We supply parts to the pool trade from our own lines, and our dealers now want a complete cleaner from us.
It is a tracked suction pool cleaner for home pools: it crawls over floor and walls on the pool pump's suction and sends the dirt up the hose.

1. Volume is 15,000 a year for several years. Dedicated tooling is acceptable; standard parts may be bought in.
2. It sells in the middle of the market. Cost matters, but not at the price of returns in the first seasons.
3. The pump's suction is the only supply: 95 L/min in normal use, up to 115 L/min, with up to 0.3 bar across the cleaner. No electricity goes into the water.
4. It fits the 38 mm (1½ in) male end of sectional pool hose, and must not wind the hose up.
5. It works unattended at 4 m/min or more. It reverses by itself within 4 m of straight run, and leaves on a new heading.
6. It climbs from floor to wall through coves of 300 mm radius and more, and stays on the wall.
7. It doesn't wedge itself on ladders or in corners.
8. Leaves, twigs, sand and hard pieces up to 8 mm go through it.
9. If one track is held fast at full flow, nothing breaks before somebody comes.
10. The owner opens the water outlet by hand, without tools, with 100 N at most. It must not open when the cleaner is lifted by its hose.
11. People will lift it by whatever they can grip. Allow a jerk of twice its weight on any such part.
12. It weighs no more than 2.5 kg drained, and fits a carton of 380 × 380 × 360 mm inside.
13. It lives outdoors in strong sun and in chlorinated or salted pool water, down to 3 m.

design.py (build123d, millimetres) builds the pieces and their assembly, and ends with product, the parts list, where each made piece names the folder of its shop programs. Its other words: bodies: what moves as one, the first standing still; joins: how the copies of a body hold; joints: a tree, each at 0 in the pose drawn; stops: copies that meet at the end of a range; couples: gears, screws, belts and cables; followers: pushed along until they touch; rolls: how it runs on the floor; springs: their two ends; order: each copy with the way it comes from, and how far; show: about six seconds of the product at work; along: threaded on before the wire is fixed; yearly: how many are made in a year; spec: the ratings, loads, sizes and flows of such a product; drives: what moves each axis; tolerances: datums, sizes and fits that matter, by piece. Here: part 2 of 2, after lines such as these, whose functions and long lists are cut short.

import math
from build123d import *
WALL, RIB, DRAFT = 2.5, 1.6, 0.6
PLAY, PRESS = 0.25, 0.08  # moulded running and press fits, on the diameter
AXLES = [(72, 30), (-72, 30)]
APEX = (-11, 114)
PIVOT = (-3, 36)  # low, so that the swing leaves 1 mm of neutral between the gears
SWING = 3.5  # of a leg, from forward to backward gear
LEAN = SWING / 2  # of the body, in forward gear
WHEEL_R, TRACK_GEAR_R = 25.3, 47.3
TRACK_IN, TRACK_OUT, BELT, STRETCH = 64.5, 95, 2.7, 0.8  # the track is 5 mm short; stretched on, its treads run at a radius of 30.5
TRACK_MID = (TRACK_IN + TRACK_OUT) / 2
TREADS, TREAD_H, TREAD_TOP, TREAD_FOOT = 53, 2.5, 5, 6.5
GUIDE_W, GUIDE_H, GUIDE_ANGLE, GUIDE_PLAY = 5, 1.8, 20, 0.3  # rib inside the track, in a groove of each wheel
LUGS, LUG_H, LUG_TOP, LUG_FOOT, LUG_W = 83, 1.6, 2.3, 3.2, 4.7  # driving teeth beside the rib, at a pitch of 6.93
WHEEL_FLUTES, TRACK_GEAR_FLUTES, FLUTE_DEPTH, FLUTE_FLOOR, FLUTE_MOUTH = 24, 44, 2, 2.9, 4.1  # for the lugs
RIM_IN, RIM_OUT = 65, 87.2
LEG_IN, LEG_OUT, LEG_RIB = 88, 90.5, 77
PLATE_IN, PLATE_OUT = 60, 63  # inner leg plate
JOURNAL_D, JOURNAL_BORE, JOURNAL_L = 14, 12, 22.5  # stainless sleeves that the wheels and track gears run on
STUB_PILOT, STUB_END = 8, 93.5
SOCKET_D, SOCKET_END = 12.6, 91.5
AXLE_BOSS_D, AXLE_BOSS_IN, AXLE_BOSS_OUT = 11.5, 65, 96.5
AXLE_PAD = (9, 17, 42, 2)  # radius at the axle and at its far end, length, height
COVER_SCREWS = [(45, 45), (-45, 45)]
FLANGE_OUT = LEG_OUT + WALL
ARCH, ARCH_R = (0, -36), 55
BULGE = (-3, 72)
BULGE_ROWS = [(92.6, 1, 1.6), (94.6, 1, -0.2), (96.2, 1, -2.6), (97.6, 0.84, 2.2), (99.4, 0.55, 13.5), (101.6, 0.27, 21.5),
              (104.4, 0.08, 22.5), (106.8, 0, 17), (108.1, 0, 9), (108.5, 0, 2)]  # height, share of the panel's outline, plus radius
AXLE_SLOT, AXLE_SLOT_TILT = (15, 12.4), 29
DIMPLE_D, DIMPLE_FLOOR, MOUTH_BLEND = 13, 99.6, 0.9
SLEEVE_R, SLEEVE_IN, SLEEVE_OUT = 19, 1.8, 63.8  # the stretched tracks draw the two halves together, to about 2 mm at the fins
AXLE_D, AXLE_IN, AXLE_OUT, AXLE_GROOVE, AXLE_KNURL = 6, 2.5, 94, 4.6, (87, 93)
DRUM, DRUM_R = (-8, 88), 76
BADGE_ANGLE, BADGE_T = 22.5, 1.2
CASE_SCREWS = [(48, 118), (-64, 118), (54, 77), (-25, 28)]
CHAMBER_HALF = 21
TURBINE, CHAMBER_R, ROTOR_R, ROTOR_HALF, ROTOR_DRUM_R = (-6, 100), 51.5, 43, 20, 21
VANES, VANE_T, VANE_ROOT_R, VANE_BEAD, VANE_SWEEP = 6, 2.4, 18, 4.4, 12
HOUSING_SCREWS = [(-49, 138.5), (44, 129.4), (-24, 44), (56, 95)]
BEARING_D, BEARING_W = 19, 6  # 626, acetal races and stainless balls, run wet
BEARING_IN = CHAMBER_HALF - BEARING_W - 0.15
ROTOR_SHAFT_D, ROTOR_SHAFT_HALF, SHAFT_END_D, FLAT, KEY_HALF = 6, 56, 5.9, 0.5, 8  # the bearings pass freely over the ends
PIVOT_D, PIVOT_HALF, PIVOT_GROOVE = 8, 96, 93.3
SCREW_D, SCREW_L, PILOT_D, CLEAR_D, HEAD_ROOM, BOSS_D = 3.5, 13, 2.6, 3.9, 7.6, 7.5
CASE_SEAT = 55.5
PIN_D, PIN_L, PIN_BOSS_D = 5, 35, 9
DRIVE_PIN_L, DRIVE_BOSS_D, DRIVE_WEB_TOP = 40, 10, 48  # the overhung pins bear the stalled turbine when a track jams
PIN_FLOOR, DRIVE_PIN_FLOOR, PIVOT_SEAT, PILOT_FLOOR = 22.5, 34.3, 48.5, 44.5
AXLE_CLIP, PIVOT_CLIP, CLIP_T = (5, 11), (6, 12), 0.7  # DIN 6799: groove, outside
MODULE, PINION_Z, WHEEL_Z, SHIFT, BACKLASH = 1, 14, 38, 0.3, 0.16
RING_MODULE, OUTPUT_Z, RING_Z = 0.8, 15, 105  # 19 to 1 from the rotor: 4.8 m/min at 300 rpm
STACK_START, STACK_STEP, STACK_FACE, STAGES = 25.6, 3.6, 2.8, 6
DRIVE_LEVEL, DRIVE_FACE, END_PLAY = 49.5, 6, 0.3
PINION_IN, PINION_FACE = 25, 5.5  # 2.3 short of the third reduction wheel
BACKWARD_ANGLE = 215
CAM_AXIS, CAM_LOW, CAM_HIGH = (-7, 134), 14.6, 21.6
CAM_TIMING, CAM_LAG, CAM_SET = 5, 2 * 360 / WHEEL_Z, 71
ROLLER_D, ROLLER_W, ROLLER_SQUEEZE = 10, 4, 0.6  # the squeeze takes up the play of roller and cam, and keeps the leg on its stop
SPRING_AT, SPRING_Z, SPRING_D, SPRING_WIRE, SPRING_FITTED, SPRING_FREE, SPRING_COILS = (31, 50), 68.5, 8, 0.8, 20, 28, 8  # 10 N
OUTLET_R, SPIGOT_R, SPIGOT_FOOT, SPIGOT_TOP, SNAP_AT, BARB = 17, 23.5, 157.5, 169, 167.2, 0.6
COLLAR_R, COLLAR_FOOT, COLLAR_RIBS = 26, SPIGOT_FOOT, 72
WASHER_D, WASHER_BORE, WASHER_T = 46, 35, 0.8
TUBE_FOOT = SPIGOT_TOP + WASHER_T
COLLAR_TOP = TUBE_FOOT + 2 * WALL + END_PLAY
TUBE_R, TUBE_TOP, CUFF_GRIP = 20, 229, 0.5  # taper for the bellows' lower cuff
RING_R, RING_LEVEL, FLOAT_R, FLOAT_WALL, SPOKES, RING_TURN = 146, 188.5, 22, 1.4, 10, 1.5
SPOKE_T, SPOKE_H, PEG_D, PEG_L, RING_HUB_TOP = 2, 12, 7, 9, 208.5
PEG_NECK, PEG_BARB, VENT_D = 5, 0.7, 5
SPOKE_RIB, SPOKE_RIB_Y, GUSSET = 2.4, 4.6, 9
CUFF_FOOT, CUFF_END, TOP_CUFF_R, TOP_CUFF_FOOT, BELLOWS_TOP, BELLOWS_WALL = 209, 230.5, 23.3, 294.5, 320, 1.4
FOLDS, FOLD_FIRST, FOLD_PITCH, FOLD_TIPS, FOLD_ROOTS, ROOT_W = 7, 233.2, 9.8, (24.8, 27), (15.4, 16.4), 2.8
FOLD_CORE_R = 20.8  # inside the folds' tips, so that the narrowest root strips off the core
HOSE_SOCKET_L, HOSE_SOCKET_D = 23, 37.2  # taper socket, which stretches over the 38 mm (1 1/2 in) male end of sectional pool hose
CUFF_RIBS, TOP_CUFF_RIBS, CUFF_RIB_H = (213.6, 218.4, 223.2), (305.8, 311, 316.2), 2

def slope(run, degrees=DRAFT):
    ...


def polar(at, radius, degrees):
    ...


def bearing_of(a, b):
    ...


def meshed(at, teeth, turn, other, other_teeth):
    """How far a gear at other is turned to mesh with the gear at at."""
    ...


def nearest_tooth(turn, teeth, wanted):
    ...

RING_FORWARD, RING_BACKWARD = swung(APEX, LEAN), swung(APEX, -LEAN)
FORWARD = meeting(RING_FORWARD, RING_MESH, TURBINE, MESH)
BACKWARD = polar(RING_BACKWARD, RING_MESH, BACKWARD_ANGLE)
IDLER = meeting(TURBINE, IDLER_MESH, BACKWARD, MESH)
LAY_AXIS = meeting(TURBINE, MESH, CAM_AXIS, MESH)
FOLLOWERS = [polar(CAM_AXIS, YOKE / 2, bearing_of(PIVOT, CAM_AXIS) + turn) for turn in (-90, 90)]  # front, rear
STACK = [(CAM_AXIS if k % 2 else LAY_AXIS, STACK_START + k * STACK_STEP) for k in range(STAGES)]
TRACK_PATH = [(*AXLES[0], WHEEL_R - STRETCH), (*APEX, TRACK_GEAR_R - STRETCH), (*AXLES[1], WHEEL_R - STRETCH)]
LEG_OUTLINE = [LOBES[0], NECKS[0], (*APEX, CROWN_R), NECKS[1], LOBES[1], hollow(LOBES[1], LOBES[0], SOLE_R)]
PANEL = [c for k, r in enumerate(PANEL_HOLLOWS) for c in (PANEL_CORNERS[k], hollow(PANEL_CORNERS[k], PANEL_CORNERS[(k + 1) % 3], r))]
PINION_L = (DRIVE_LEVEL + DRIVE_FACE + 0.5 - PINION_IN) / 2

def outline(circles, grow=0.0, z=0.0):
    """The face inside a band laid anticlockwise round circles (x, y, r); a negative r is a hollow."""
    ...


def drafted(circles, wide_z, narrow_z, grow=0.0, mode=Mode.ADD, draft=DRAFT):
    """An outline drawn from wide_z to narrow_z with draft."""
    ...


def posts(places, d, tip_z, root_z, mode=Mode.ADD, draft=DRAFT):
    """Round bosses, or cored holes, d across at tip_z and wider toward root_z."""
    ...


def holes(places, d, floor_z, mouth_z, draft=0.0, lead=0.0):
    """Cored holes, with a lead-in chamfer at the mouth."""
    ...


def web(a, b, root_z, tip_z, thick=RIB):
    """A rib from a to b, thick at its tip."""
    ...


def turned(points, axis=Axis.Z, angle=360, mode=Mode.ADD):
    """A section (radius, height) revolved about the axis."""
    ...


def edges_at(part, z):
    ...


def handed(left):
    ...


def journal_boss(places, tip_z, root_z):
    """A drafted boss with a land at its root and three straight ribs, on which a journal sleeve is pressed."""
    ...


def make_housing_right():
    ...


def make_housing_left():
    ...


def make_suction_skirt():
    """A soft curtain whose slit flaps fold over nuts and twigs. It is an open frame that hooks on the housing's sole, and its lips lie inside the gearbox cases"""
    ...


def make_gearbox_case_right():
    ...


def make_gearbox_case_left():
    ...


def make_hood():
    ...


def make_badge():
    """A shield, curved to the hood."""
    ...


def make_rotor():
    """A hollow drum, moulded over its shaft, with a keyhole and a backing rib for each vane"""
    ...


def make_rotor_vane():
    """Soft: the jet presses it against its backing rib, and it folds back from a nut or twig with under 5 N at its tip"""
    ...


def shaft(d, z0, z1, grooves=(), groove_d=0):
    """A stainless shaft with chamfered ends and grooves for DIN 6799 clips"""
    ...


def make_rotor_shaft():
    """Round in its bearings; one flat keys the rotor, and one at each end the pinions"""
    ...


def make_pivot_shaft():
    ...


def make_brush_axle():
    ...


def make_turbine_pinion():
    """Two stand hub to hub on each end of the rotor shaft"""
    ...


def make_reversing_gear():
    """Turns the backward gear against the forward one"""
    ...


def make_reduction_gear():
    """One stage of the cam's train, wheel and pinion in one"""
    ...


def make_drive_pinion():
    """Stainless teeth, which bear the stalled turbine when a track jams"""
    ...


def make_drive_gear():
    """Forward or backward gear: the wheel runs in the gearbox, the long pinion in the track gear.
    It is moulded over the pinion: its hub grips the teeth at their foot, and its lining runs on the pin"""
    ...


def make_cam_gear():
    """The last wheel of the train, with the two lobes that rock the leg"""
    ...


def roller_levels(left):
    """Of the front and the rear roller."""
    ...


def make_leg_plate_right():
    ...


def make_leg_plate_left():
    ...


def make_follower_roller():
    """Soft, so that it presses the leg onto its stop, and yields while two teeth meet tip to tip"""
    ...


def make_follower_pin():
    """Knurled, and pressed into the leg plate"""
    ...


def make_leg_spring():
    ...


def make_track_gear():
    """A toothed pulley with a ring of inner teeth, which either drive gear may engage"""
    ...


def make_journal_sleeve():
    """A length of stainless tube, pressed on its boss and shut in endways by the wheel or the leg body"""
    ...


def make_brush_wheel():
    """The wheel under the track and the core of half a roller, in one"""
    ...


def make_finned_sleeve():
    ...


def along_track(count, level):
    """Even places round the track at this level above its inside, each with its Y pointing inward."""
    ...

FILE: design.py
def make_track():
    """An endless band with treads outside, and a guide rib and a row of lugs inside.
    It is moulded in the shape in which it lies, not as a round ring, and its stretch is drawn as an overlap with the wheels"""
    width, middle = TRACK_OUT - TRACK_IN, BELT / 2
    with BuildPart() as part:
        with BuildSketch():
            add(outline(TRACK_PATH, BELT))
            with Locations(*along_track(TREADS, BELT)):
                Polygon((-TREAD_FOOT / 2 - 0.15, 0.5), (-TREAD_TOP / 2, -TREAD_H), (TREAD_TOP / 2, -TREAD_H), (TREAD_FOOT / 2 + 0.15, 0.5), align=None)
            add(outline(TRACK_PATH, -GUIDE_H), mode=Mode.SUBTRACT)
        extrude(amount=width / 2, both=True)
        flank = [(-GUIDE_H - 0.5, GUIDE_W / 2 - slope(GUIDE_H + 0.5, GUIDE_ANGLE)), (0, GUIDE_W / 2), (0, width)]
        for way in (1, -1):
            loft([outline(TRACK_PATH, grow, way * z) for grow, z in flank], ruled=True, mode=Mode.SUBTRACT)
        with BuildSketch():
            with Locations(*along_track(LUGS, middle)):
                Polygon((-LUG_FOOT / 2, middle - 0.2), (LUG_FOOT / 2, middle - 0.2), (LUG_TOP / 2, middle + LUG_H), (-LUG_TOP / 2, middle + LUG_H), align=None)
        extrude(amount=-GUIDE_W / 2 - LUG_W)
    return part.part


def make_leg_body(left):
    """The triangular frame behind the side cover; only its edge and the ends of its axle bosses are seen."""
    with BuildPart() as part:
        drafted(LEG_OUTLINE, LEG_OUT, LEG_RIB)
        holes([ARCH], 2 * ARCH_R, LEG_OUT, LEG_RIB, draft=DRAFT)
        with BuildPart(mode=Mode.SUBTRACT):
            drafted(LEG_OUTLINE, LEG_RIB, LEG_IN, -2)
            posts([ARCH], 2 * ARCH_R + 4, LEG_RIB, LEG_IN, Mode.SUBTRACT)
        holes(AXLES, 2 * WHEEL_R + 4, LEG_IN, LEG_RIB, draft=DRAFT)
        holes([APEX], 2 * TRACK_GEAR_R + 4, LEG_IN, LEG_RIB, draft=DRAFT)
        # pads under the cover that carry the overhung axles
        near, far, length, height = AXLE_PAD
        for at in AXLES:
            end = polar(at, length, bearing_of(at, BULGE))
            drafted([(*at, near), (*end, far)], LEG_OUT, LEG_OUT + height, draft=10)
            drafted([(*end, near), (*APEX, near + 1)], LEG_OUT, LEG_OUT + height - 0.3, draft=10)
        holes(COVER_SCREWS, HEAD_ROOM + 4.4, LEG_OUT, LEG_OUT + height, draft=10)
        # bosses and ribs
        journal_boss(AXLES, AXLE_BOSS_IN, RIM_OUT + END_PLAY)
        posts(AXLES, AXLE_BOSS_D, AXLE_BOSS_OUT, LEG_OUT)
        posts([PIVOT], SOCKET_D, PLATE_OUT, LEG_IN)
        posts([*AXLES, APEX], JOURNAL_D + 5, RIM_OUT + END_PLAY, LEG_IN)
        holes([APEX], JOURNAL_BORE - 0.6, LEG_IN, RIM_OUT + END_PLAY)
        posts([PIVOT], SOCKET_D + 2, SOCKET_END, LEG_OUT)
        posts([APEX], STUB_PILOT + 4.5, STUB_END, LEG_OUT)
        posts(COVER_SCREWS, BOSS_D, LEG_RIB + 1, LEG_IN)
        for end in (*COVER_SCREWS, (PIVOT[0], ARCH[1] + ARCH_R + 1.2), polar(APEX, TRACK_GEAR_R + 3, bearing_of(APEX, PIVOT))):
            web(PIVOT, end, LEG_IN, LEG_RIB + 2, 1.4)
        # the rib that keeps the leg spring in its seats
        web((SPRING_AT[0], SPRING_AT[1] + 2), (SPRING_AT[0], SPRING_AT[1] + SPRING_FITTED - 2), LEG_IN, SPRING_Z + SPRING_D / 2 + 0.4, 1.4)
        # each axle is pressed into the floor of its boss, and three ribs steady it at the mouth
        holes(AXLES, AXLE_D - PRESS, AXLE_OUT, AXLE_KNURL[0])
        with BuildPart(mode=Mode.SUBTRACT):
            posts(AXLES, AXLE_D + 0.5, AXLE_KNURL[0], AXLE_BOSS_IN)
            with Locations(*[(x, y, AXLE_KNURL[0]) for x, y in AXLES]):
                with PolarLocations(AXLE_D / 2 + 1, 3, 90):
                    Box(2, 0.9, AXLE_KNURL[0] - AXLE_BOSS_IN - 1, align=(Align.CENTER, Align.CENTER, Align.MAX), mode=Mode.SUBTRACT)
        holes([PIVOT], PIVOT_D + PLAY, SOCKET_END, SOCKET_END - 3)
        holes([PIVOT], PIVOT_D + PLAY, SOCKET_END - 3, PLATE_OUT, DRAFT)
        holes([APEX], STUB_PILOT + 0.05, STUB_END, LEG_IN, DRAFT, 0.4)
        holes(COVER_SCREWS, PILOT_D, LEG_RIB + 1, LEG_OUT, DRAFT)
        fillet(edges_at(part, AXLE_BOSS_OUT), 0.6)
        handed(left)
    return part.part


def make_leg_body_right():
    return make_leg_body(False)


def make_leg_body_left():
    return make_leg_body(True)


def bulge(inset=0.0, mode=Mode.ADD):
    """The cover's raised panel, which swells to a round boss well above the leg pivot."""
    edge = outline(PANEL).outer_wire()
    points = [tuple(edge @ (k / 64))[:2] for k in range(64)]
    sections = []
    for k, (z, share, plus) in enumerate(BULGE_ROWS):
        side = inset * max(0.0, 0.5 - 0.1 * k)
        ring = [(*polar(BULGE, share * math.dist(BULGE, p) + plus - side, bearing_of(BULGE, p)), z - inset) for p in points]
        sections.append(Face(Wire([Edge.make_spline(ring, periodic=True, parameters=list(range(65)))])))
    return loft(sections, mode=mode)


def make_side_cover(left):
    with BuildPart() as part:
        extrude(outline(LEG_OUTLINE, 0, LEG_OUT), WALL, dir=(0, 0, 1))
        holes([ARCH], 2 * ARCH_R, LEG_OUT, FLANGE_OUT)
        fillet(edges_at(part, FLANGE_OUT), 1)
        bulge()
        with BuildPart(mode=Mode.SUBTRACT):
            bulge(WALL)
            holes(COVER_SCREWS, HEAD_ROOM + 3.6, LEG_OUT - 1, 106, 1)
            holes([APEX], HEAD_ROOM + 3.6, STUB_END, 106, 1)
            holes([APEX], DIMPLE_D, DIMPLE_FLOOR - 2.2, 106, 25)
        holes([APEX], DIMPLE_D - 2.5, DIMPLE_FLOOR, 106, draft=25)
        holes([APEX], HEAD_ROOM, STUB_END + WALL, 106, draft=1)
        holes(COVER_SCREWS, HEAD_ROOM, FLANGE_OUT, 106, draft=1)
        holes([APEX, *COVER_SCREWS], CLEAR_D, LEG_OUT, STUB_END + WALL)
        with BuildSketch(Plane.XY.offset(LEG_OUT)):
            for x, y in AXLES:
                turn = -AXLE_SLOT_TILT if x > 0 else 180 + AXLE_SLOT_TILT
                with Locations(polar((x, y), (AXLE_SLOT[0] - AXLE_SLOT[1]) / 2, turn)):
                    SlotOverall(*AXLE_SLOT, rotation=turn)
        extrude(amount=12, mode=Mode.SUBTRACT)
        skin = part.faces().filter_by(GeomType.BSPLINE).sort_by(SortBy.AREA)[-1]
        fillet([edge for mouth in skin.inner_wires() for edge in mouth.edges()], MOUTH_BLEND)
        handed(left)
    return part.part


def make_side_cover_right():
    return make_side_cover(False)


def make_side_cover_left():
    return make_side_cover(True)


def tube_radius(z):
    return TUBE_R + slope(TUBE_TOP - z)


def make_swivel_collar():
    """It snaps over the spigot's fingers with 15 N, and pulls off with 90 N, nearly four times the cleaner's weight, to clear a blockage."""
    def ribbed(z, r):
        steps = [(0, r), (0.2, r + 0.55), (0.5, r + 0.55), (0.7, r)]
        return Face(Wire.make_polygon([(*polar((0, 0), radius, 360 * (k + f) / COLLAR_RIBS), z) for k in range(COLLAR_RIBS) for f, radius in steps]))

    bore, lip = SPIGOT_R + BARB + 0.25, COLLAR_TOP - WALL
    with BuildPart() as part:
        loft([ribbed(COLLAR_FOOT + 1.6, COLLAR_R), ribbed(COLLAR_TOP, COLLAR_R - 0.4)], ruled=True)
        posts([(0, 0)], 2 * COLLAR_R + 1.2, COLLAR_FOOT + 1.6, COLLAR_FOOT)
        turned([(0, COLLAR_FOOT), (bore + 0.1, COLLAR_FOOT), (SPIGOT_R + 0.1, COLLAR_FOOT + 3), (SPIGOT_R + 0.1, SNAP_AT - 0.4), (bore, SNAP_AT), (bore - 0.05, SNAP_AT + 1),
                (SPIGOT_R + 0.1, SPIGOT_TOP + WASHER_T), (SPIGOT_R, lip), (tube_radius(lip) + PLAY / 2, lip), (tube_radius(lip) + PLAY / 2, COLLAR_TOP), (0, COLLAR_TOP)], mode=Mode.SUBTRACT)
    return part.part


def make_swivel_washer():
    """Takes the suction's thrust under the swivel tube"""
    with BuildPart() as part:
        with BuildSketch():
            Circle(WASHER_D / 2)
            Circle(WASHER_BORE / 2, mode=Mode.SUBTRACT)
        extrude(amount=WASHER_T)
    return part.part


def make_swivel_tube():
    """Turns in the collar, and carries the ring and the bellows"""
    top = TUBE_FOOT + WALL
    with BuildPart() as part:
        turned([(tube_radius(TUBE_FOOT) - 1.9, TUBE_FOOT), (WASHER_D / 2, TUBE_FOOT), (WASHER_D / 2, top), (tube_radius(top), top),
                (tube_radius(TUBE_TOP - 1.5), TUBE_TOP - 1.5), (TUBE_R - 0.6, TUBE_TOP), (TUBE_R - 2.4, TUBE_TOP)])
    return part.part


CUP_ANGLE = 180 / SPOKES


def make_ring_spider():
    """Hub and spokes; each spoke ends in two barbed pegs for the floats. Its origin is at the ring's level."""
    foot, top = COLLAR_TOP - RING_LEVEL + 0.1, RING_HUB_TOP - RING_LEVEL
    bore = lambda z: tube_radius(RING_LEVEL + z) + PLAY / 2 + 0.05
    neck, barb = PEG_D / 2 - 0.1, PEG_D / 2 + PEG_BARB
    half = [(neck, 0.3), (neck, PEG_NECK), (barb, PEG_NECK), (barb, PEG_NECK + 0.8), (neck - 1.6, PEG_L)]
    with BuildPart() as peg:
        for plane in (Plane.XZ, Plane.YZ):
            with BuildSketch(plane):
                Polygon(*half, *[(-x, y) for x, y in half[::-1]], align=None)
            extrude(amount=0.9, both=True)
    with BuildPart() as spoke:
        rib_end = RING_R - FLOAT_R - 4
        for way in (1, -1):
            web((bore(0) + 1.3, 0), (RING_R + 4, 0), 0, way * SPOKE_H / 2, SPOKE_T)
            web((bore(0) + 1.4, 0), (bore(0) + GUSSET, 0), 0, way * GUSSET, SPOKE_T - 0.4)
            for y in (SPOKE_RIB_Y, -SPOKE_RIB_Y):
                web((bore(0) + 1.3, y), (rib_end, y), 0, way * SPOKE_H / 2, SPOKE_RIB)
            web((rib_end, SPOKE_RIB_Y), (rib_end, -SPOKE_RIB_Y), 0, way * (SPOKE_H / 2 - 0.3), SPOKE_T)
        with BuildSketch():
            Polygon((bore(0) + 1, -SPOKE_RIB_Y), (rib_end, -SPOKE_RIB_Y), (rib_end, SPOKE_RIB_Y), (bore(0) + 1, SPOKE_RIB_Y), align=None)
        extrude(amount=0.8, both=True)
        for way in (1, -1):
            heading = way * (90 + CUP_ANGLE / 2)
            add(peg.part.moved(Plane((RING_R, 0, 0), (0, 0, 1), (*polar((0, 0), 1, heading), 0)).location))
    with BuildPart() as part:
        turned([(bore(foot), foot), (bore(0) + 2.2, foot), (bore(0) + 2.5, 0), (bore(top) + 2.2, top), (bore(top), top)])
        with PolarLocations(0, SPOKES):
            add(spoke.part)
    return part.part


def cup_end(inset=0.0):
    """The plane of a cup's end wall, beside a spoke."""
    return Plane((0, 0, 0), z_dir=(*polar((0, 0), 1, 90 - CUP_ANGLE / 2), 0)).offset(SPOKE_T / 2 + 0.15 + inset)


def cup_body(inset, mode=Mode.ADD):
    with BuildPart(mode=Mode.PRIVATE) as body:
        with BuildSketch(Plane.XZ.rotated((0, 0, -CUP_ANGLE / 2))):
            with Locations((RING_R, 0)):
                Circle(FLOAT_R - inset)
        revolve(axis=Axis.Z, revolution_arc=CUP_ANGLE)
        split(bisect_by=cup_end(inset))
        fillet(body.faces().sort_by(Axis.Y)[0].edges(), 2.4 - inset)
    return add(body.part, mode=mode)


def make_float_cup():
    """Half of a ring chamber: two are welded mouth to mouth. Its socket catches behind the barbs of a peg."""
    peg = Plane((*polar((0, 0), RING_R, -CUP_ANGLE / 2), 0), z_dir=(0, 1, 0))
    neck, barb = PEG_D / 2 + 0.1, PEG_D / 2 + PEG_BARB + 0.15
    with BuildPart() as socket:
        turned([(0, 0), (neck, 0), (neck, PEG_NECK - 0.1), (barb, PEG_NECK - 0.1), (barb, PEG_NECK + 1), (neck - 1.4, PEG_L + 0.4), (0, PEG_L + 0.4)])
    with BuildPart() as boss:
        turned([(0, 0), (barb + FLOAT_WALL + 0.2, 0), (barb + FLOAT_WALL, PEG_NECK + 1.5), (neck - 0.4, PEG_L + 0.4 + FLOAT_WALL), (0, PEG_L + 0.4 + FLOAT_WALL)])
    with BuildPart() as part:
        cup_body(0)
        cup_body(FLOAT_WALL, Mode.SUBTRACT)
        with BuildPart():
            add(boss.part.moved(peg.location))
            split(bisect_by=cup_end(FLOAT_WALL / 2))
        add(socket.part.moved(peg.location), mode=Mode.SUBTRACT)
        # a hole at the top and one at the bottom of the seam let the chamber flood and drain
        with Locations(polar((0, 0), RING_R, CUP_ANGLE / 2)):
            Cylinder(VENT_D / 2, 2 * FLOAT_R + 2, mode=Mode.SUBTRACT)
    return part.part


def bellows_corners(ribbed):
    """The outside of the bellows from its foot up, before rounding: (radius, height, rounding)."""
    cuff = lambda z: tube_radius(z) + BELLOWS_WALL - CUFF_GRIP
    ribs = lambda radius, levels: [p for z in levels if ribbed for p in ((radius(z), z - 1.7, 0.5), (radius(z) + CUFF_RIB_H, z, 1.2), (radius(z), z + 1.7, 0.5))]
    graded = lambda ends, k: ends[0] + (ends[1] - ends[0]) * k / (FOLDS - 1)
    folds = []
    for k in range(FOLDS):
        z = FOLD_FIRST + k * FOLD_PITCH
        folds += [(graded(FOLD_TIPS, k), z, 0.6), *[(graded(FOLD_ROOTS, k), z + (FOLD_PITCH + way * ROOT_W) / 2, 1.2) for way in (-1, 1)]]
    return [(cuff(CUFF_FOOT), CUFF_FOOT, 0), *ribs(cuff, CUFF_RIBS), (cuff(CUFF_END), CUFF_END, 0.8), *folds[:-2],
            (TOP_CUFF_R, TOP_CUFF_FOOT, 0.8), *ribs(lambda z: TOP_CUFF_R, TOP_CUFF_RIBS), (TOP_CUFF_R, BELLOWS_TOP, 0)]


def bellows_body(inset=0.0, mode=Mode.ADD):
    """The solid inside the bellows' skin, or inset from it."""
    corners, foot, top = bellows_corners(ribbed=not inset), CUFF_FOOT, BELLOWS_TOP
    points = [(corners[0][0] - inset, foot)]
    radii = []
    for a, b, c in zip(corners, corners[1:], corners[2:]):
        before, after = bearing_of(a, b), bearing_of(b, c)
        radii.append(max(b[2] - math.copysign(inset, after - before), 0.3))
        points.append(polar(b, inset / math.cos(math.radians(after - before) / 2), (before + after) / 2 + 90))
    points.append((corners[-1][0] - inset, top))
    with BuildSketch(Plane.XZ) as section:
        with BuildLine():
            FilletPolyline(*points, radius=radii)
            Polyline(points[-1], (0, top), (0, foot), points[0])
        make_face()
    return revolve(section.sketch, Axis.Z, mode=mode)


def make_bellows():
    """One soft moulding, blown off its core, which sizes the bores of both cuffs."""
    bore, foot = HOSE_SOCKET_D / 2, BELLOWS_TOP - HOSE_SOCKET_L
    mouth = bore + slope(HOSE_SOCKET_L)
    with BuildPart() as part:
        bellows_body()
        with BuildPart(mode=Mode.SUBTRACT):
            bellows_body(BELLOWS_WALL)
            Cylinder(FOLD_CORE_R, 2 * BELLOWS_TOP, mode=Mode.INTERSECT)
        turned([(TOP_CUFF_R - 1, foot - 2), (TOP_CUFF_R - 1, BELLOWS_TOP), (mouth + 0.5, BELLOWS_TOP), (mouth, BELLOWS_TOP - 1), (bore, foot)])
    return part.part


def make_screw():
    with BuildPart() as part:
        turned([(0, -SCREW_L), (0.35, -SCREW_L), (SCREW_D / 2, 2.8 - SCREW_L), (SCREW_D / 2, 0), (3.3, 0), (3.3, 1.68), (2.25, 2.9), (0, 2.9)])
        with Locations((0, 0, 2.9)):
            Box(3.6, 0.8, 3, mode=Mode.SUBTRACT)
            Box(0.8, 3.6, 3, mode=Mode.SUBTRACT)
    return part.part


def make_gear_pin():
    with BuildPart() as part:
        shaft(PIN_D, 0, PIN_L)
    return part.part


def make_drive_pin():
    """Knurled where it is pressed into the housing; the track gear's web keeps it in"""
    with BuildPart() as part:
        shaft(PIN_D, 0, DRIVE_PIN_L)
    return part.part


def make_ring(bore, outside, width):
    """A washer, or one ring of a bearing."""
    with BuildPart() as part:
        turned([(bore / 2, 0), (outside / 2, 0), (outside / 2, width), (bore / 2, width)])
    return part.part


def make_clip(groove, outside):
    with BuildPart() as part:
        with BuildSketch():
            Circle(outside / 2)
            Circle(groove / 2, mode=Mode.SUBTRACT)
            with Locations((outside / 2, 0)):
                Rectangle(outside, 0.85 * groove, mode=Mode.SUBTRACT)
        extrude(amount=CLIP_T)
    return part.part


# Where the pieces stand. The legs are level; the body leans on them.
LEG = Rot(90, 0, 0)
BODY = LEG * Pos(*PIVOT) * Rot(0, 0, -LEAN) * Pos(-PIVOT[0], -PIVOT[1])
UPRIGHT = BODY * Rot(-90, 0, 0)
SIDES = (1, -1)  # right, left


def seat(frame, side, at, level=0.0, turn=0.0, inward=False):
    """The place of a round piece on the right or left side, its Z pointing out from the middle plane."""
    return frame * Pos(*at, side * level) * Rot(0, 0, turn) * Rot(180 if (side < 0) != inward else 0, 0, 0)


def spot(frame, at, z=0.0):
    return [round(v, 3) for v in (frame * Pos(*at, z)).position]


def way(frame, direction):
    return [round(b - a, 5) for a, b in zip(frame.position, (frame * Pos(*direction)).position)]


# How far each gear is turned to stand in mesh
STACK_TURNS = [meshed(TURBINE, PINION_Z, 0, LAY_AXIS, WHEEL_Z)]
for (driver, _), (driven, _) in zip(STACK, STACK[1:]):
    STACK_TURNS.append(meshed(driver, PINION_Z, STACK_TURNS[-1], driven, WHEEL_Z))
CAM_TURNS = {side: nearest_tooth(STACK_TURNS[-1], WHEEL_Z, CAM_SET) - (side < 0) * CAM_LAG for side in SIDES}
FORWARD_TURN = meshed(TURBINE, PINION_Z, 0, FORWARD, WHEEL_Z)
IDLER_TURN = meshed(TURBINE, PINION_Z, 0, IDLER, PINION_Z)
RING_LINE = bearing_of(RING_FORWARD, FORWARD)
LUG_SPOTS = [tuple(place.position)[:2] for place in along_track(LUGS, BELT / 2)]
LUG_TURNS = {at: bearing_of(at, min(LUG_SPOTS, key=lambda lug: math.dist(lug, polar(at, TRACK_GEAR_R, bearing_of(BULGE, at))))) for at in (*AXLES, APEX)}
TRACK_GEAR_TURN = min((RING_LINE + (FORWARD_TURN - RING_LINE) * OUTPUT_Z / RING_Z - LEAN + 360 * k / RING_Z for k in range(RING_Z)),
                      key=lambda turn: abs(math.remainder(turn - LUG_TURNS[APEX], 360 / TRACK_GEAR_FLUTES)))
BACKWARD_FIT = BACKWARD_ANGLE + (TRACK_GEAR_TURN - LEAN - BACKWARD_ANGLE) * RING_Z / OUTPUT_Z
BACKWARD_TURN = min((meshed(IDLER, PINION_Z, IDLER_TURN, BACKWARD, WHEEL_Z) + 360 * k / WHEEL_Z for k in range(WHEEL_Z)), key=lambda turn: abs(math.remainder(turn - BACKWARD_FIT, 360 / OUTPUT_Z)))
FIN_TURNS = {1: -1, -1: 1.5}

if __name__ == "__main__":
    screw, pinion, reduction, cam, drive = make_screw(), make_turbine_pinion(), make_reduction_gear(), make_cam_gear(), make_drive_gear()
    idler, track_gear, track, wheel, sleeve = make_reversing_gear(), make_track_gear(), make_track(), make_brush_wheel(), make_finned_sleeve()
    pin, drive_pin, axle, cup = make_gear_pin(), make_drive_pin(), make_brush_axle(), make_float_cup()
    roller, follower_pin, spring = make_follower_roller(), make_follower_pin(), make_leg_spring()
    vane, journal, drive_pinion = make_rotor_vane(), make_journal_sleeve(), make_drive_pinion()
    outer_ring, inner_ring, washer = make_ring(10.3, BEARING_D, BEARING_W), make_ring(ROTOR_SHAFT_D, 10.2, BEARING_W), make_ring(8.4, 16, 1.6)
    axle_clip, pivot_clip = make_clip(*AXLE_CLIP), make_clip(*PIVOT_CLIP)
    ring = UPRIGHT * Pos(0, 0, RING_LEVEL) * Rot(0, 0, RING_TURN)
    assembly = Compound(children=[
        BODY * make_housing_right(),  # Right housing-1
        BODY * make_housing_left(),  # Left housing-1
        BODY * make_hood(),  # Hood-1
        BODY * make_suction_skirt(),  # Suction skirt-1
        BODY * Plane((*polar(DRUM, DRUM_R, BADGE_ANGLE), 0), (0, 0, -1), (*polar((0, 0), 1, BADGE_ANGLE), 0)).location * make_badge(),  # Badge-1
        BODY * make_gearbox_case_right(),  # Right gearbox case-1
        BODY * make_gearbox_case_left(),  # Left gearbox case-1
        *[seat(BODY, 1, at, 1.5 + WALL) * screw for at in HOUSING_SCREWS],  # Screw
        *[seat(BODY, side, at, CASE_SEAT) * screw for side in SIDES for at in CASE_SCREWS],  # Screw
        seat(BODY, 1, TURBINE) * make_rotor(),  # Rotor-1
        *[seat(BODY, 1, TURBINE, 0, 360 * k / VANES) * vane for k in range(VANES)],  # Rotor vane
        seat(BODY, 1, TURBINE) * make_rotor_shaft(),  # Rotor shaft-1
        *[seat(BODY, side, TURBINE, CHAMBER_HALF - BEARING_W) * outer_ring for side in SIDES],  # Bearing outer ring
        *[seat(BODY, side, TURBINE, BEARING_IN) * inner_ring for side in SIDES],  # Bearing inner ring
        *[seat(BODY, side, TURBINE, PINION_IN + 2 * k * PINION_L, inward=bool(k)) * pinion for side in SIDES for k in (0, 1)],  # Turbine pinion
        *[seat(BODY, side, at, PIN_FLOOR) * pin for side in SIDES for at in (LAY_AXIS, CAM_AXIS, IDLER)],  # Gear pin
        *[seat(BODY, side, at, DRIVE_PIN_FLOOR) * drive_pin for side in SIDES for at in (FORWARD, BACKWARD)],  # Drive pin
        *[seat(BODY, side, at, level, turn) * reduction for side in SIDES for (at, level), turn in zip(STACK[:-1], STACK_TURNS)],  # Reduction gear
        *[seat(BODY, side, *STACK[-1], CAM_TURNS[side]) * cam for side in SIDES],  # Cam gear
        *[seat(BODY, side, at, DRIVE_LEVEL, turn) * drive for side in SIDES for at, turn in ((FORWARD, FORWARD_TURN), (BACKWARD, BACKWARD_TURN))],  # Drive gear
        *[seat(BODY, side, at, DRIVE_LEVEL, turn) * drive_pinion for side in SIDES for at, turn in ((FORWARD, FORWARD_TURN), (BACKWARD, BACKWARD_TURN))],  # Drive pinion
        *[seat(BODY, side, IDLER, DRIVE_LEVEL, IDLER_TURN) * idler for side in SIDES],  # Reversing gear
        seat(BODY, 1, PIVOT) * make_pivot_shaft(),  # Pivot shaft-1
        *[seat(BODY, side, PIVOT, SOCKET_END + 0.15) * washer for side in SIDES],  # Pivot washer
        *[seat(BODY, side, PIVOT, PIVOT_GROOVE + 0.025) * pivot_clip for side in SIDES],  # Pivot clip
        LEG * make_leg_body_right(),  # Right leg body-1
        LEG * make_leg_body_left(),  # Left leg body-1
        LEG * make_leg_plate_right(),  # Right leg plate-1
        LEG * make_leg_plate_left(),  # Left leg plate-1
        LEG * make_side_cover_right(),  # Right side cover-1
        LEG * make_side_cover_left(),  # Left side cover-1
        *[seat(LEG, side, at, level) * screw for side in SIDES for at, level in ((APEX, STUB_END + WALL), *[(at, FLANGE_OUT) for at in COVER_SCREWS])],  # Screw
        *[seat(LEG, side, at, level) * roller for side in SIDES for at, level in zip(FOLLOWERS, roller_levels(side < 0))],  # Follower roller
        *[seat(LEG, side, at, level - 0.2) * follower_pin for side in SIDES for at, level in zip(FOLLOWERS, roller_levels(side < 0))],  # Follower pin
        *[seat(LEG, side, at, level) * journal for side in SIDES for at, level in (*[(at, AXLE_BOSS_IN) for at in AXLES], (APEX, RIM_IN - END_PLAY))],  # Journal sleeve
        *[LEG * Pos(*SPRING_AT, side * SPRING_Z) * Rot(-90, 0, 0) * spring for side in SIDES],  # Leg spring
        *[seat(LEG, side, APEX, 0, TRACK_GEAR_TURN) * track_gear for side in SIDES],  # Track gear
        *[LEG * Pos(0, 0, side * TRACK_MID) * track for side in SIDES],  # Track
        *[seat(LEG, side, at) * axle for side in SIDES for at in AXLES],  # Brush axle
        *[seat(LEG, side, at, AXLE_GROOVE + 0.025) * axle_clip for side in SIDES for at in AXLES],  # Axle clip
        *[seat(LEG, side, at, 0, LUG_TURNS[at]) * wheel for side in SIDES for at in AXLES],  # Brush wheel
        *[seat(LEG, side, at, 0, FIN_TURNS[side]) * sleeve for side in SIDES for at in AXLES],  # Finned sleeve
        UPRIGHT * Pos(0, 0, SPIGOT_TOP) * make_swivel_washer(),  # Swivel washer-1
        UPRIGHT * make_swivel_collar(),  # Swivel collar-1
        UPRIGHT * make_swivel_tube(),  # Swivel tube-1
        UPRIGHT * make_bellows(),  # Bellows-1
        ring * make_ring_spider(),  # Ring spider-1
        *[ring * Rot(0, 0, CUP_ANGLE * (2 * k + flip + 0.5)) * Rot(180 * flip, 0, 0) * cup for k in range(SPOKES) for flip in (0, 1)],  # Float cup
    ])

BLUE, DEEP_BLUE, WHITE = "#3468be plastic", "#1b5ca2 plastic", "#f0ede2 plastic"
ACETAL, STEEL = "acetal (POM)", "stainless steel 316"

MADE = {
    **{f"{hand} {name}": (f"{name} {hand}".lower().replace(" ", "_"), "ASA", BLUE) for hand in ("Right", "Left") for name in ("housing", "gearbox case", "leg body", "leg plate", "side cover")},
    **{name: (name.lower().replace(" ", "_"), material, finish) for name, material, finish in [
        ("Hood", "ASA", BLUE), ("Badge", "ASA", "#1d2c63 plastic"), ("Suction skirt", "TPU", "#38393c plastic"),
        ("Rotor", ACETAL, WHITE), ("Rotor vane", "TPU", "dark grey plastic"), ("Journal sleeve", STEEL, "stainless steel"),
        ("Rotor shaft", STEEL, "stainless steel"), ("Pivot shaft", STEEL, "stainless steel"), ("Drive pin", STEEL, "stainless steel"), ("Drive pinion", STEEL, "stainless steel"),
        ("Turbine pinion", ACETAL, WHITE), ("Reduction gear", ACETAL, WHITE), ("Cam gear", ACETAL, WHITE), ("Drive gear", ACETAL, WHITE), ("Reversing gear", ACETAL, WHITE),
        ("Follower roller", "TPU", "dark grey plastic"), ("Follower pin", STEEL, "stainless steel"),
        ("Leg spring", "stainless steel 304", "stainless steel"),
        ("Track gear", ACETAL, BLUE), ("Track", "TPU", "#78797b plastic"), ("Brush axle", STEEL, "stainless steel"),
        ("Brush wheel", ACETAL, "#3a3b3e plastic"), ("Finned sleeve", "TPU", "#38393c plastic"),
        ("Swivel washer", STEEL, "stainless steel"), ("Swivel collar", ACETAL, "#9c9ea1 plastic"), ("Swivel tube", ACETAL, "#9c9ea1 plastic"),
        ("Bellows", "TPU", DEEP_BLUE),
        ("Ring spider", "ASA", "#b4bfd9 plastic"), ("Float cup", "TPU", "clear")]}}
BOUGHT = {"Screw": f"TAPPING {SCREW_D}x{SCREW_L}", "Bearing outer ring": "BEARING 626", "Bearing inner ring": "BEARING 626",
          "Gear pin": f"ISO2338 {PIN_D}x{PIN_L}",
          "Pivot washer": "ISO7089 M8", "Pivot clip": f"DIN6799 {PIVOT_CLIP[0]}", "Axle clip": f"DIN6799 {AXLE_CLIP[0]}"}
PIECES = {**{name: {"folder": folder, "material": material, "finish": finish} for name, (folder, material, finish) in MADE.items()},
          **{name: {"bought": size, "material": STEEL, "finish": "stainless steel"} for name, size in BOUGHT.items()}}
for name in ("Bearing outer ring", "Bearing inner ring"):
    PIECES[name].update(material=ACETAL, finish=WHITE)
PIECES["Float cup"]["flexible"] = True


def copies(name, *numbers):
    return [f"{name}-{n}" for n in numbers]


def hinge(name, on, frame, at, z, **more):
    """An axis across the cleaner; its positive way is the rotor's."""
    return {"name": name, "type": "hinge", "on": on, "moves": name, "at": spot(frame, at, z), "axis": [0, -1, 0], **more}


def put(names, direction, travel):
    return {"put": names, "from": direction, "travel": travel}


UP = way(UPRIGHT, (0, 0, 1))
STEP_DOWN = -PINION_Z / WHEEL_Z
VANE_COPIES = copies("Rotor vane", *range(1, VANES + 1))
bodies = {"body": ["Right housing-1"],
          "turbine": ["Rotor-1", "Rotor shaft-1", *VANE_COPIES, *copies("Bearing inner ring", 1, 2), *copies("Turbine pinion", 1, 2, 3, 4)],
          "swivel": ["Swivel tube-1", "Bellows-1"],
          "ring": ["Ring spider-1", *copies("Float cup", *range(1, 2 * SPOKES + 1))]}
joints = [hinge("turbine", "body", BODY, TURBINE, 0),
          {"name": "swivel", "type": "hinge", "on": "body", "moves": "swivel", "at": spot(UPRIGHT, (0, 0), TUBE_FOOT), "axis": UP},
          {"name": "ring", "type": "hinge", "on": "swivel", "moves": "ring", "at": spot(UPRIGHT, (0, 0), RING_LEVEL), "axis": UP}]
# Each soft float is squeezed short and snaps over the barbed pegs of two spokes
joins = [["Badge-1", "Hood-1", "glue"], ["Swivel collar-1", "Right housing-1", "snap"], ["Swivel collar-1", "Left housing-1", "snap"], ["Bellows-1", "Swivel tube-1", "press"],
         ["Suction skirt-1", "Right housing-1", "snap"], ["Suction skirt-1", "Left housing-1", "snap"], ["Rotor-1", "Rotor shaft-1", "overmould"],
         *[[vane, "Rotor-1", "press"] for vane in VANE_COPIES],
         *[[f"Float cup-{2 * k + 1}", f"Float cup-{2 * k + 2}", "weld"] for k in range(SPOKES)],
         *[[f"Float cup-{k + 1}", "Ring spider-1", "snap"] for k in range(2 * SPOKES)]]
couples, followers, stops, springs, wheels = [], [], [], [], []
# The drive pins are pressed in while each half is open, and its wall can lie on an anvil
order = [{"put": ["Left housing-1"]}, put(copies("Drive pin", 3, 4), [0, 1, 0], 50), put(["Bearing outer ring-2", "Bearing inner ring-2"], [0, -1, 0], 30),
         {"group": "rotor", "steps": [{"put": ["Rotor shaft-1"]}, put(["Rotor-1"], [0, -1, 0], 80), put(VANE_COPIES, [0, -1, 0], 45)]}, put(["@rotor"], [0, -1, 0], 80),
         {"group": "right half", "steps": [{"put": ["Right housing-1"]}, put(copies("Drive pin", 1, 2), [0, -1, 0], 50), put(["Bearing outer ring-1", "Bearing inner ring-1"], [0, 1, 0], 30)]},
         put(["@right half"], [0, -1, 0], 60), put(copies("Screw", 1, 2, 3, 4), [0, -1, 0], 70),
         put(["Pivot shaft-1"], [0, -1, 0], 160), put(["Hood-1"], UP, 120), put(["Suction skirt-1"], [-v for v in UP], 15),
         put(["Badge-1"], way(BODY, (*polar((0, 0), 1, BADGE_ANGLE), 0)), 20)]

for k, (side, hand) in enumerate(zip(SIDES, ("Right", "Left"))):
    n, s, out = k + 1, hand.lower(), [0, -side, 0]
    inward, leg = [0, side, 0], f"{s} leg"
    housing, case, leg_body, plate, cover = [f"{hand} {name}-1" for name in ("housing", "gearbox case", "leg body", "leg plate", "side cover")]
    inner_pinion, outer_pinion = copies("Turbine pinion", 2 * k + 1, 2 * k + 2)
    forward, backward = copies("Drive gear", 2 * k + 1, 2 * k + 2)
    drive_pinions = copies("Drive pinion", 2 * k + 1, 2 * k + 2)
    drive_pins, cover_screws = copies("Drive pin", 2 * k + 1, 2 * k + 2), copies("Screw", *range(13 + 3 * k, 16 + 3 * k))
    rollers, roller_pins = copies("Follower roller", 2 * k + 1, 2 * k + 2), copies("Follower pin", 2 * k + 1, 2 * k + 2)
    journals = copies("Journal sleeve", *range(3 * k + 1, 3 * k + 4))
    stack = [*copies("Reduction gear", *range(5 * k + 1, 5 * k + 6)), f"Cam gear-{n}"]
    stages = [*[f"{s} reduction {j}" for j in range(1, STAGES)], f"{s} cam"]

    # gearbox
    for name, copy, at, drive_joint, driver, ratio in [
            (f"{s} forward gear", forward, FORWARD, "turbine", outer_pinion, STEP_DOWN),
            (f"{s} reversing gear", f"Reversing gear-{n}", IDLER, "turbine", outer_pinion, -1),
            (f"{s} backward gear", backward, BACKWARD, f"{s} reversing gear", f"Reversing gear-{n}", STEP_DOWN),
            *[(stages[j], stack[j], STACK[j][0], ["turbine", *stages][j], [inner_pinion, *stack][j], STEP_DOWN) for j in range(STAGES)]]:
        bodies[name] = [copy]
        joints.append(hinge(name, "body", BODY, at, side * (STACK[stages.index(name)][1] + 2 if name in stages else DRIVE_LEVEL + 3)))
        couples.append({"follows": name, "drive": drive_joint, "ratio": ratio, "between": [copy, driver]})
    for end, gear, toothed in zip(("forward", "backward"), (forward, backward), drive_pinions):
        bodies[f"{s} {end} gear"].append(toothed)
        joins.append([gear, toothed, "overmould"])
        order.append({"group": f"{s} {end} drive", "steps": [{"put": [toothed]}, put([gear], inward, 30)]})
    joins += [[f"Bearing outer ring-{n}", housing, "press"], [f"Bearing inner ring-{n}", "Rotor shaft-1", "press"], *[[pin, housing, "press"] for pin in drive_pins],
              *[[pin, plate, "press"] for pin in roller_pins], *[[journal, boss, "press"] for journal, boss in zip(journals, (leg_body, leg_body, plate))]]

    # leg: the cam holds it in forward gear by the rear roller, with the spring's help, and in backward gear by the front one.
    # Hose, wall or floor can load a leg with 0.9 N m before a wheel lifts, which is 9 N on a roller.
    bodies[leg] = [leg_body, plate, cover, *cover_screws, *roller_pins, *journals, f"Track-{n}", *copies("Brush axle", 2 * k + 1, 2 * k + 2), *copies("Axle clip", 2 * k + 1, 2 * k + 2)]
    bodies[f"{s} track gear"] = [f"Track gear-{n}"]
    joints += [hinge(leg, "body", LEG, PIVOT, side * TRACK_MID, range=[-SWING, 0]), hinge(f"{s} track gear", leg, LEG, APEX, side * TRACK_MID)]
    for end, roller, at, level in zip(("front", "rear"), rollers, FOLLOWERS, roller_levels(side < 0)):
        bodies[f"{s} {end} roller"] = [roller]
        joints.append(hinge(f"{s} {end} roller", leg, LEG, at, side * (level + ROLLER_W / 2)))
    couples.append({"follows": f"{s} track gear", "drive": f"{s} forward gear", "ratio": OUTPUT_Z / RING_Z, "between": [f"Track gear-{n}", drive_pinions[0]]})
    followers.append({"joint": leg, "between": [rollers[0], f"Cam gear-{n}"], "toward": 1})
    stops.append({"joint": leg, "at": 0, "between": [plate, case]})
    springs.append({"copy": f"Leg spring-{n}", "from": ["body", spot(LEG, SPRING_AT, side * SPRING_Z)], "to": [leg, spot(LEG, (SPRING_AT[0], SPRING_AT[1] + SPRING_FITTED), side * SPRING_Z)]})
    leg_steps = [{"put": [leg_body]}]
    for j, (end, at) in enumerate(zip(("front", "rear"), AXLES)):
        name, m = f"{s} {end} brush", 2 * k + j + 1
        bodies[name] = [f"Brush wheel-{m}", f"Finned sleeve-{m}"]
        joints.append(hinge(name, leg, LEG, at, side * TRACK_MID))
        couples.append({"follows": name, "drive": f"{s} track gear", "between": [f"Brush wheel-{m}", f"Track gear-{n}"], "belt": f"Track-{n}"})
        joins += [[f"Finned sleeve-{m}", f"Brush wheel-{m}", "press"], [f"Brush axle-{m}", leg_body, "press"]]
        wheels.append([name, f"Finned sleeve-{m}"])
        leg_steps += [put([journals[j]], inward, 30), put([f"Brush axle-{m}"], inward, 30), put([f"Brush wheel-{m}"], inward, 90), put([f"Finned sleeve-{m}"], inward, 65),
                      {"put": [f"Axle clip-{m}"], "path": [[-8, 0, 0], [0, 10 * side, 0]]}]

    order += [put(copies("Gear pin", *range(3 * k + 1, 3 * k + 4)), out, 50), put([inner_pinion], out, 45),
              *[put([gear], out, 45) for gear in stack], put([outer_pinion], out, 30), put([f"@{s} forward drive"], out, 30), put([f"Reversing gear-{n}"], out, 30), put([f"@{s} backward drive"], out, 30),
              put([case], out, 60), put(copies("Screw", *range(5 + 4 * k, 9 + 4 * k)), out, 30),
              {"group": f"{s} leg plate", "steps": [{"put": [plate]}, put(rollers, inward, 10), put(roller_pins, inward, 20), put(journals[2:], out, 35)]},
              put([f"@{s} leg plate"], out, 50), put([f"Leg spring-{n}"], out, 20), put([f"Track gear-{n}"], out, 35),
              {"group": f"{s} leg body", "steps": leg_steps}, put([f"@{s} leg body"], out, 100),
              put([f"Pivot washer-{n}"], out, 10), {"put": [f"Pivot clip-{n}"], "path": [way(BODY, (-10, 0, 0)), [0, -10 * side, 0]]},
              put([f"Track-{n}"], out, 40), put([cover], out, 20), put(cover_screws, out, 30)]

order += [put(["Swivel washer-1"], UP, 10), put(["Swivel tube-1"], UP, 10), put(["Swivel collar-1"], UP, 80),
          *[{"group": f"float {k + 1}", "steps": [{"put": [f"Float cup-{2 * k + 1}"]},
                                                  put([f"Float cup-{2 * k + 2}"], way(UPRIGHT, (*polar((0, 0), 1, RING_TURN + CUP_ANGLE * (2 * k + 1) + 90), 0)), 10)]} for k in range(SPOKES)],
          {"group": "top ring", "steps": [{"put": ["Ring spider-1"]}, *[put([f"@float {k + 1}"], UP, 40) for k in range(SPOKES)]]},
          put(["@top ring"], UP, 70), put(["Bellows-1"], UP, 30)]

product = {
    "name": "Tracked suction pool cleaner",
    "yearly": 15000,
    "pieces": PIECES, "bodies": bodies, "joins": joins, "joints": joints, "couples": couples, "followers": followers, "stops": stops, "springs": springs, "order": order,
    # The water turbine is the only drive: 5 W at 300 rpm on 95 L/min, and 0.32 N m stalled on 115 L/min. There are no electrics.
    "drives": [{"joint": "turbine", "by": ["Right housing-1", "Rotor-1"], "rated": 0.16, "peak": 0.32, "speed": 1800}],
    "rolls": {"along": [1, 0, 0], "wheels": wheels, "driven_by": "right front brush"},
    "show": [{"move": {"turbine": 5400, "swivel": 180, "ring": 120}, "seconds": 3, "steady": True},
             {"move": {"turbine": 9720, "swivel": 90, "ring": 300}, "seconds": 2.4, "steady": True}],
    "tolerances": {"Rotor shaft": {"features": [{"at": [-ROTOR_SHAFT_D / 2, 0, CHAMBER_HALF - BEARING_W / 2], "size": [0, 0.009]}]}},  # about k6: a light press in the 626 bearings
    "spec": {"grams": 2410, "loads": [{"on": "Brush axle-1", "newtons": 48, "way": [0, 0, 1], "at": spot(LEG, AXLES[0], SLEEVE_OUT / 2)}],
             "size": [336, 336, 321], "use": "outdoor, wet, pool water", "depth_m": 3,
             "flows": [{"of": "water", "bar": 0.3, "in": spot(BODY, (13, 16)), "out": spot(UPRIGHT, (0, 0), BELLOWS_TOP - 4), "bore": 12}]},
}
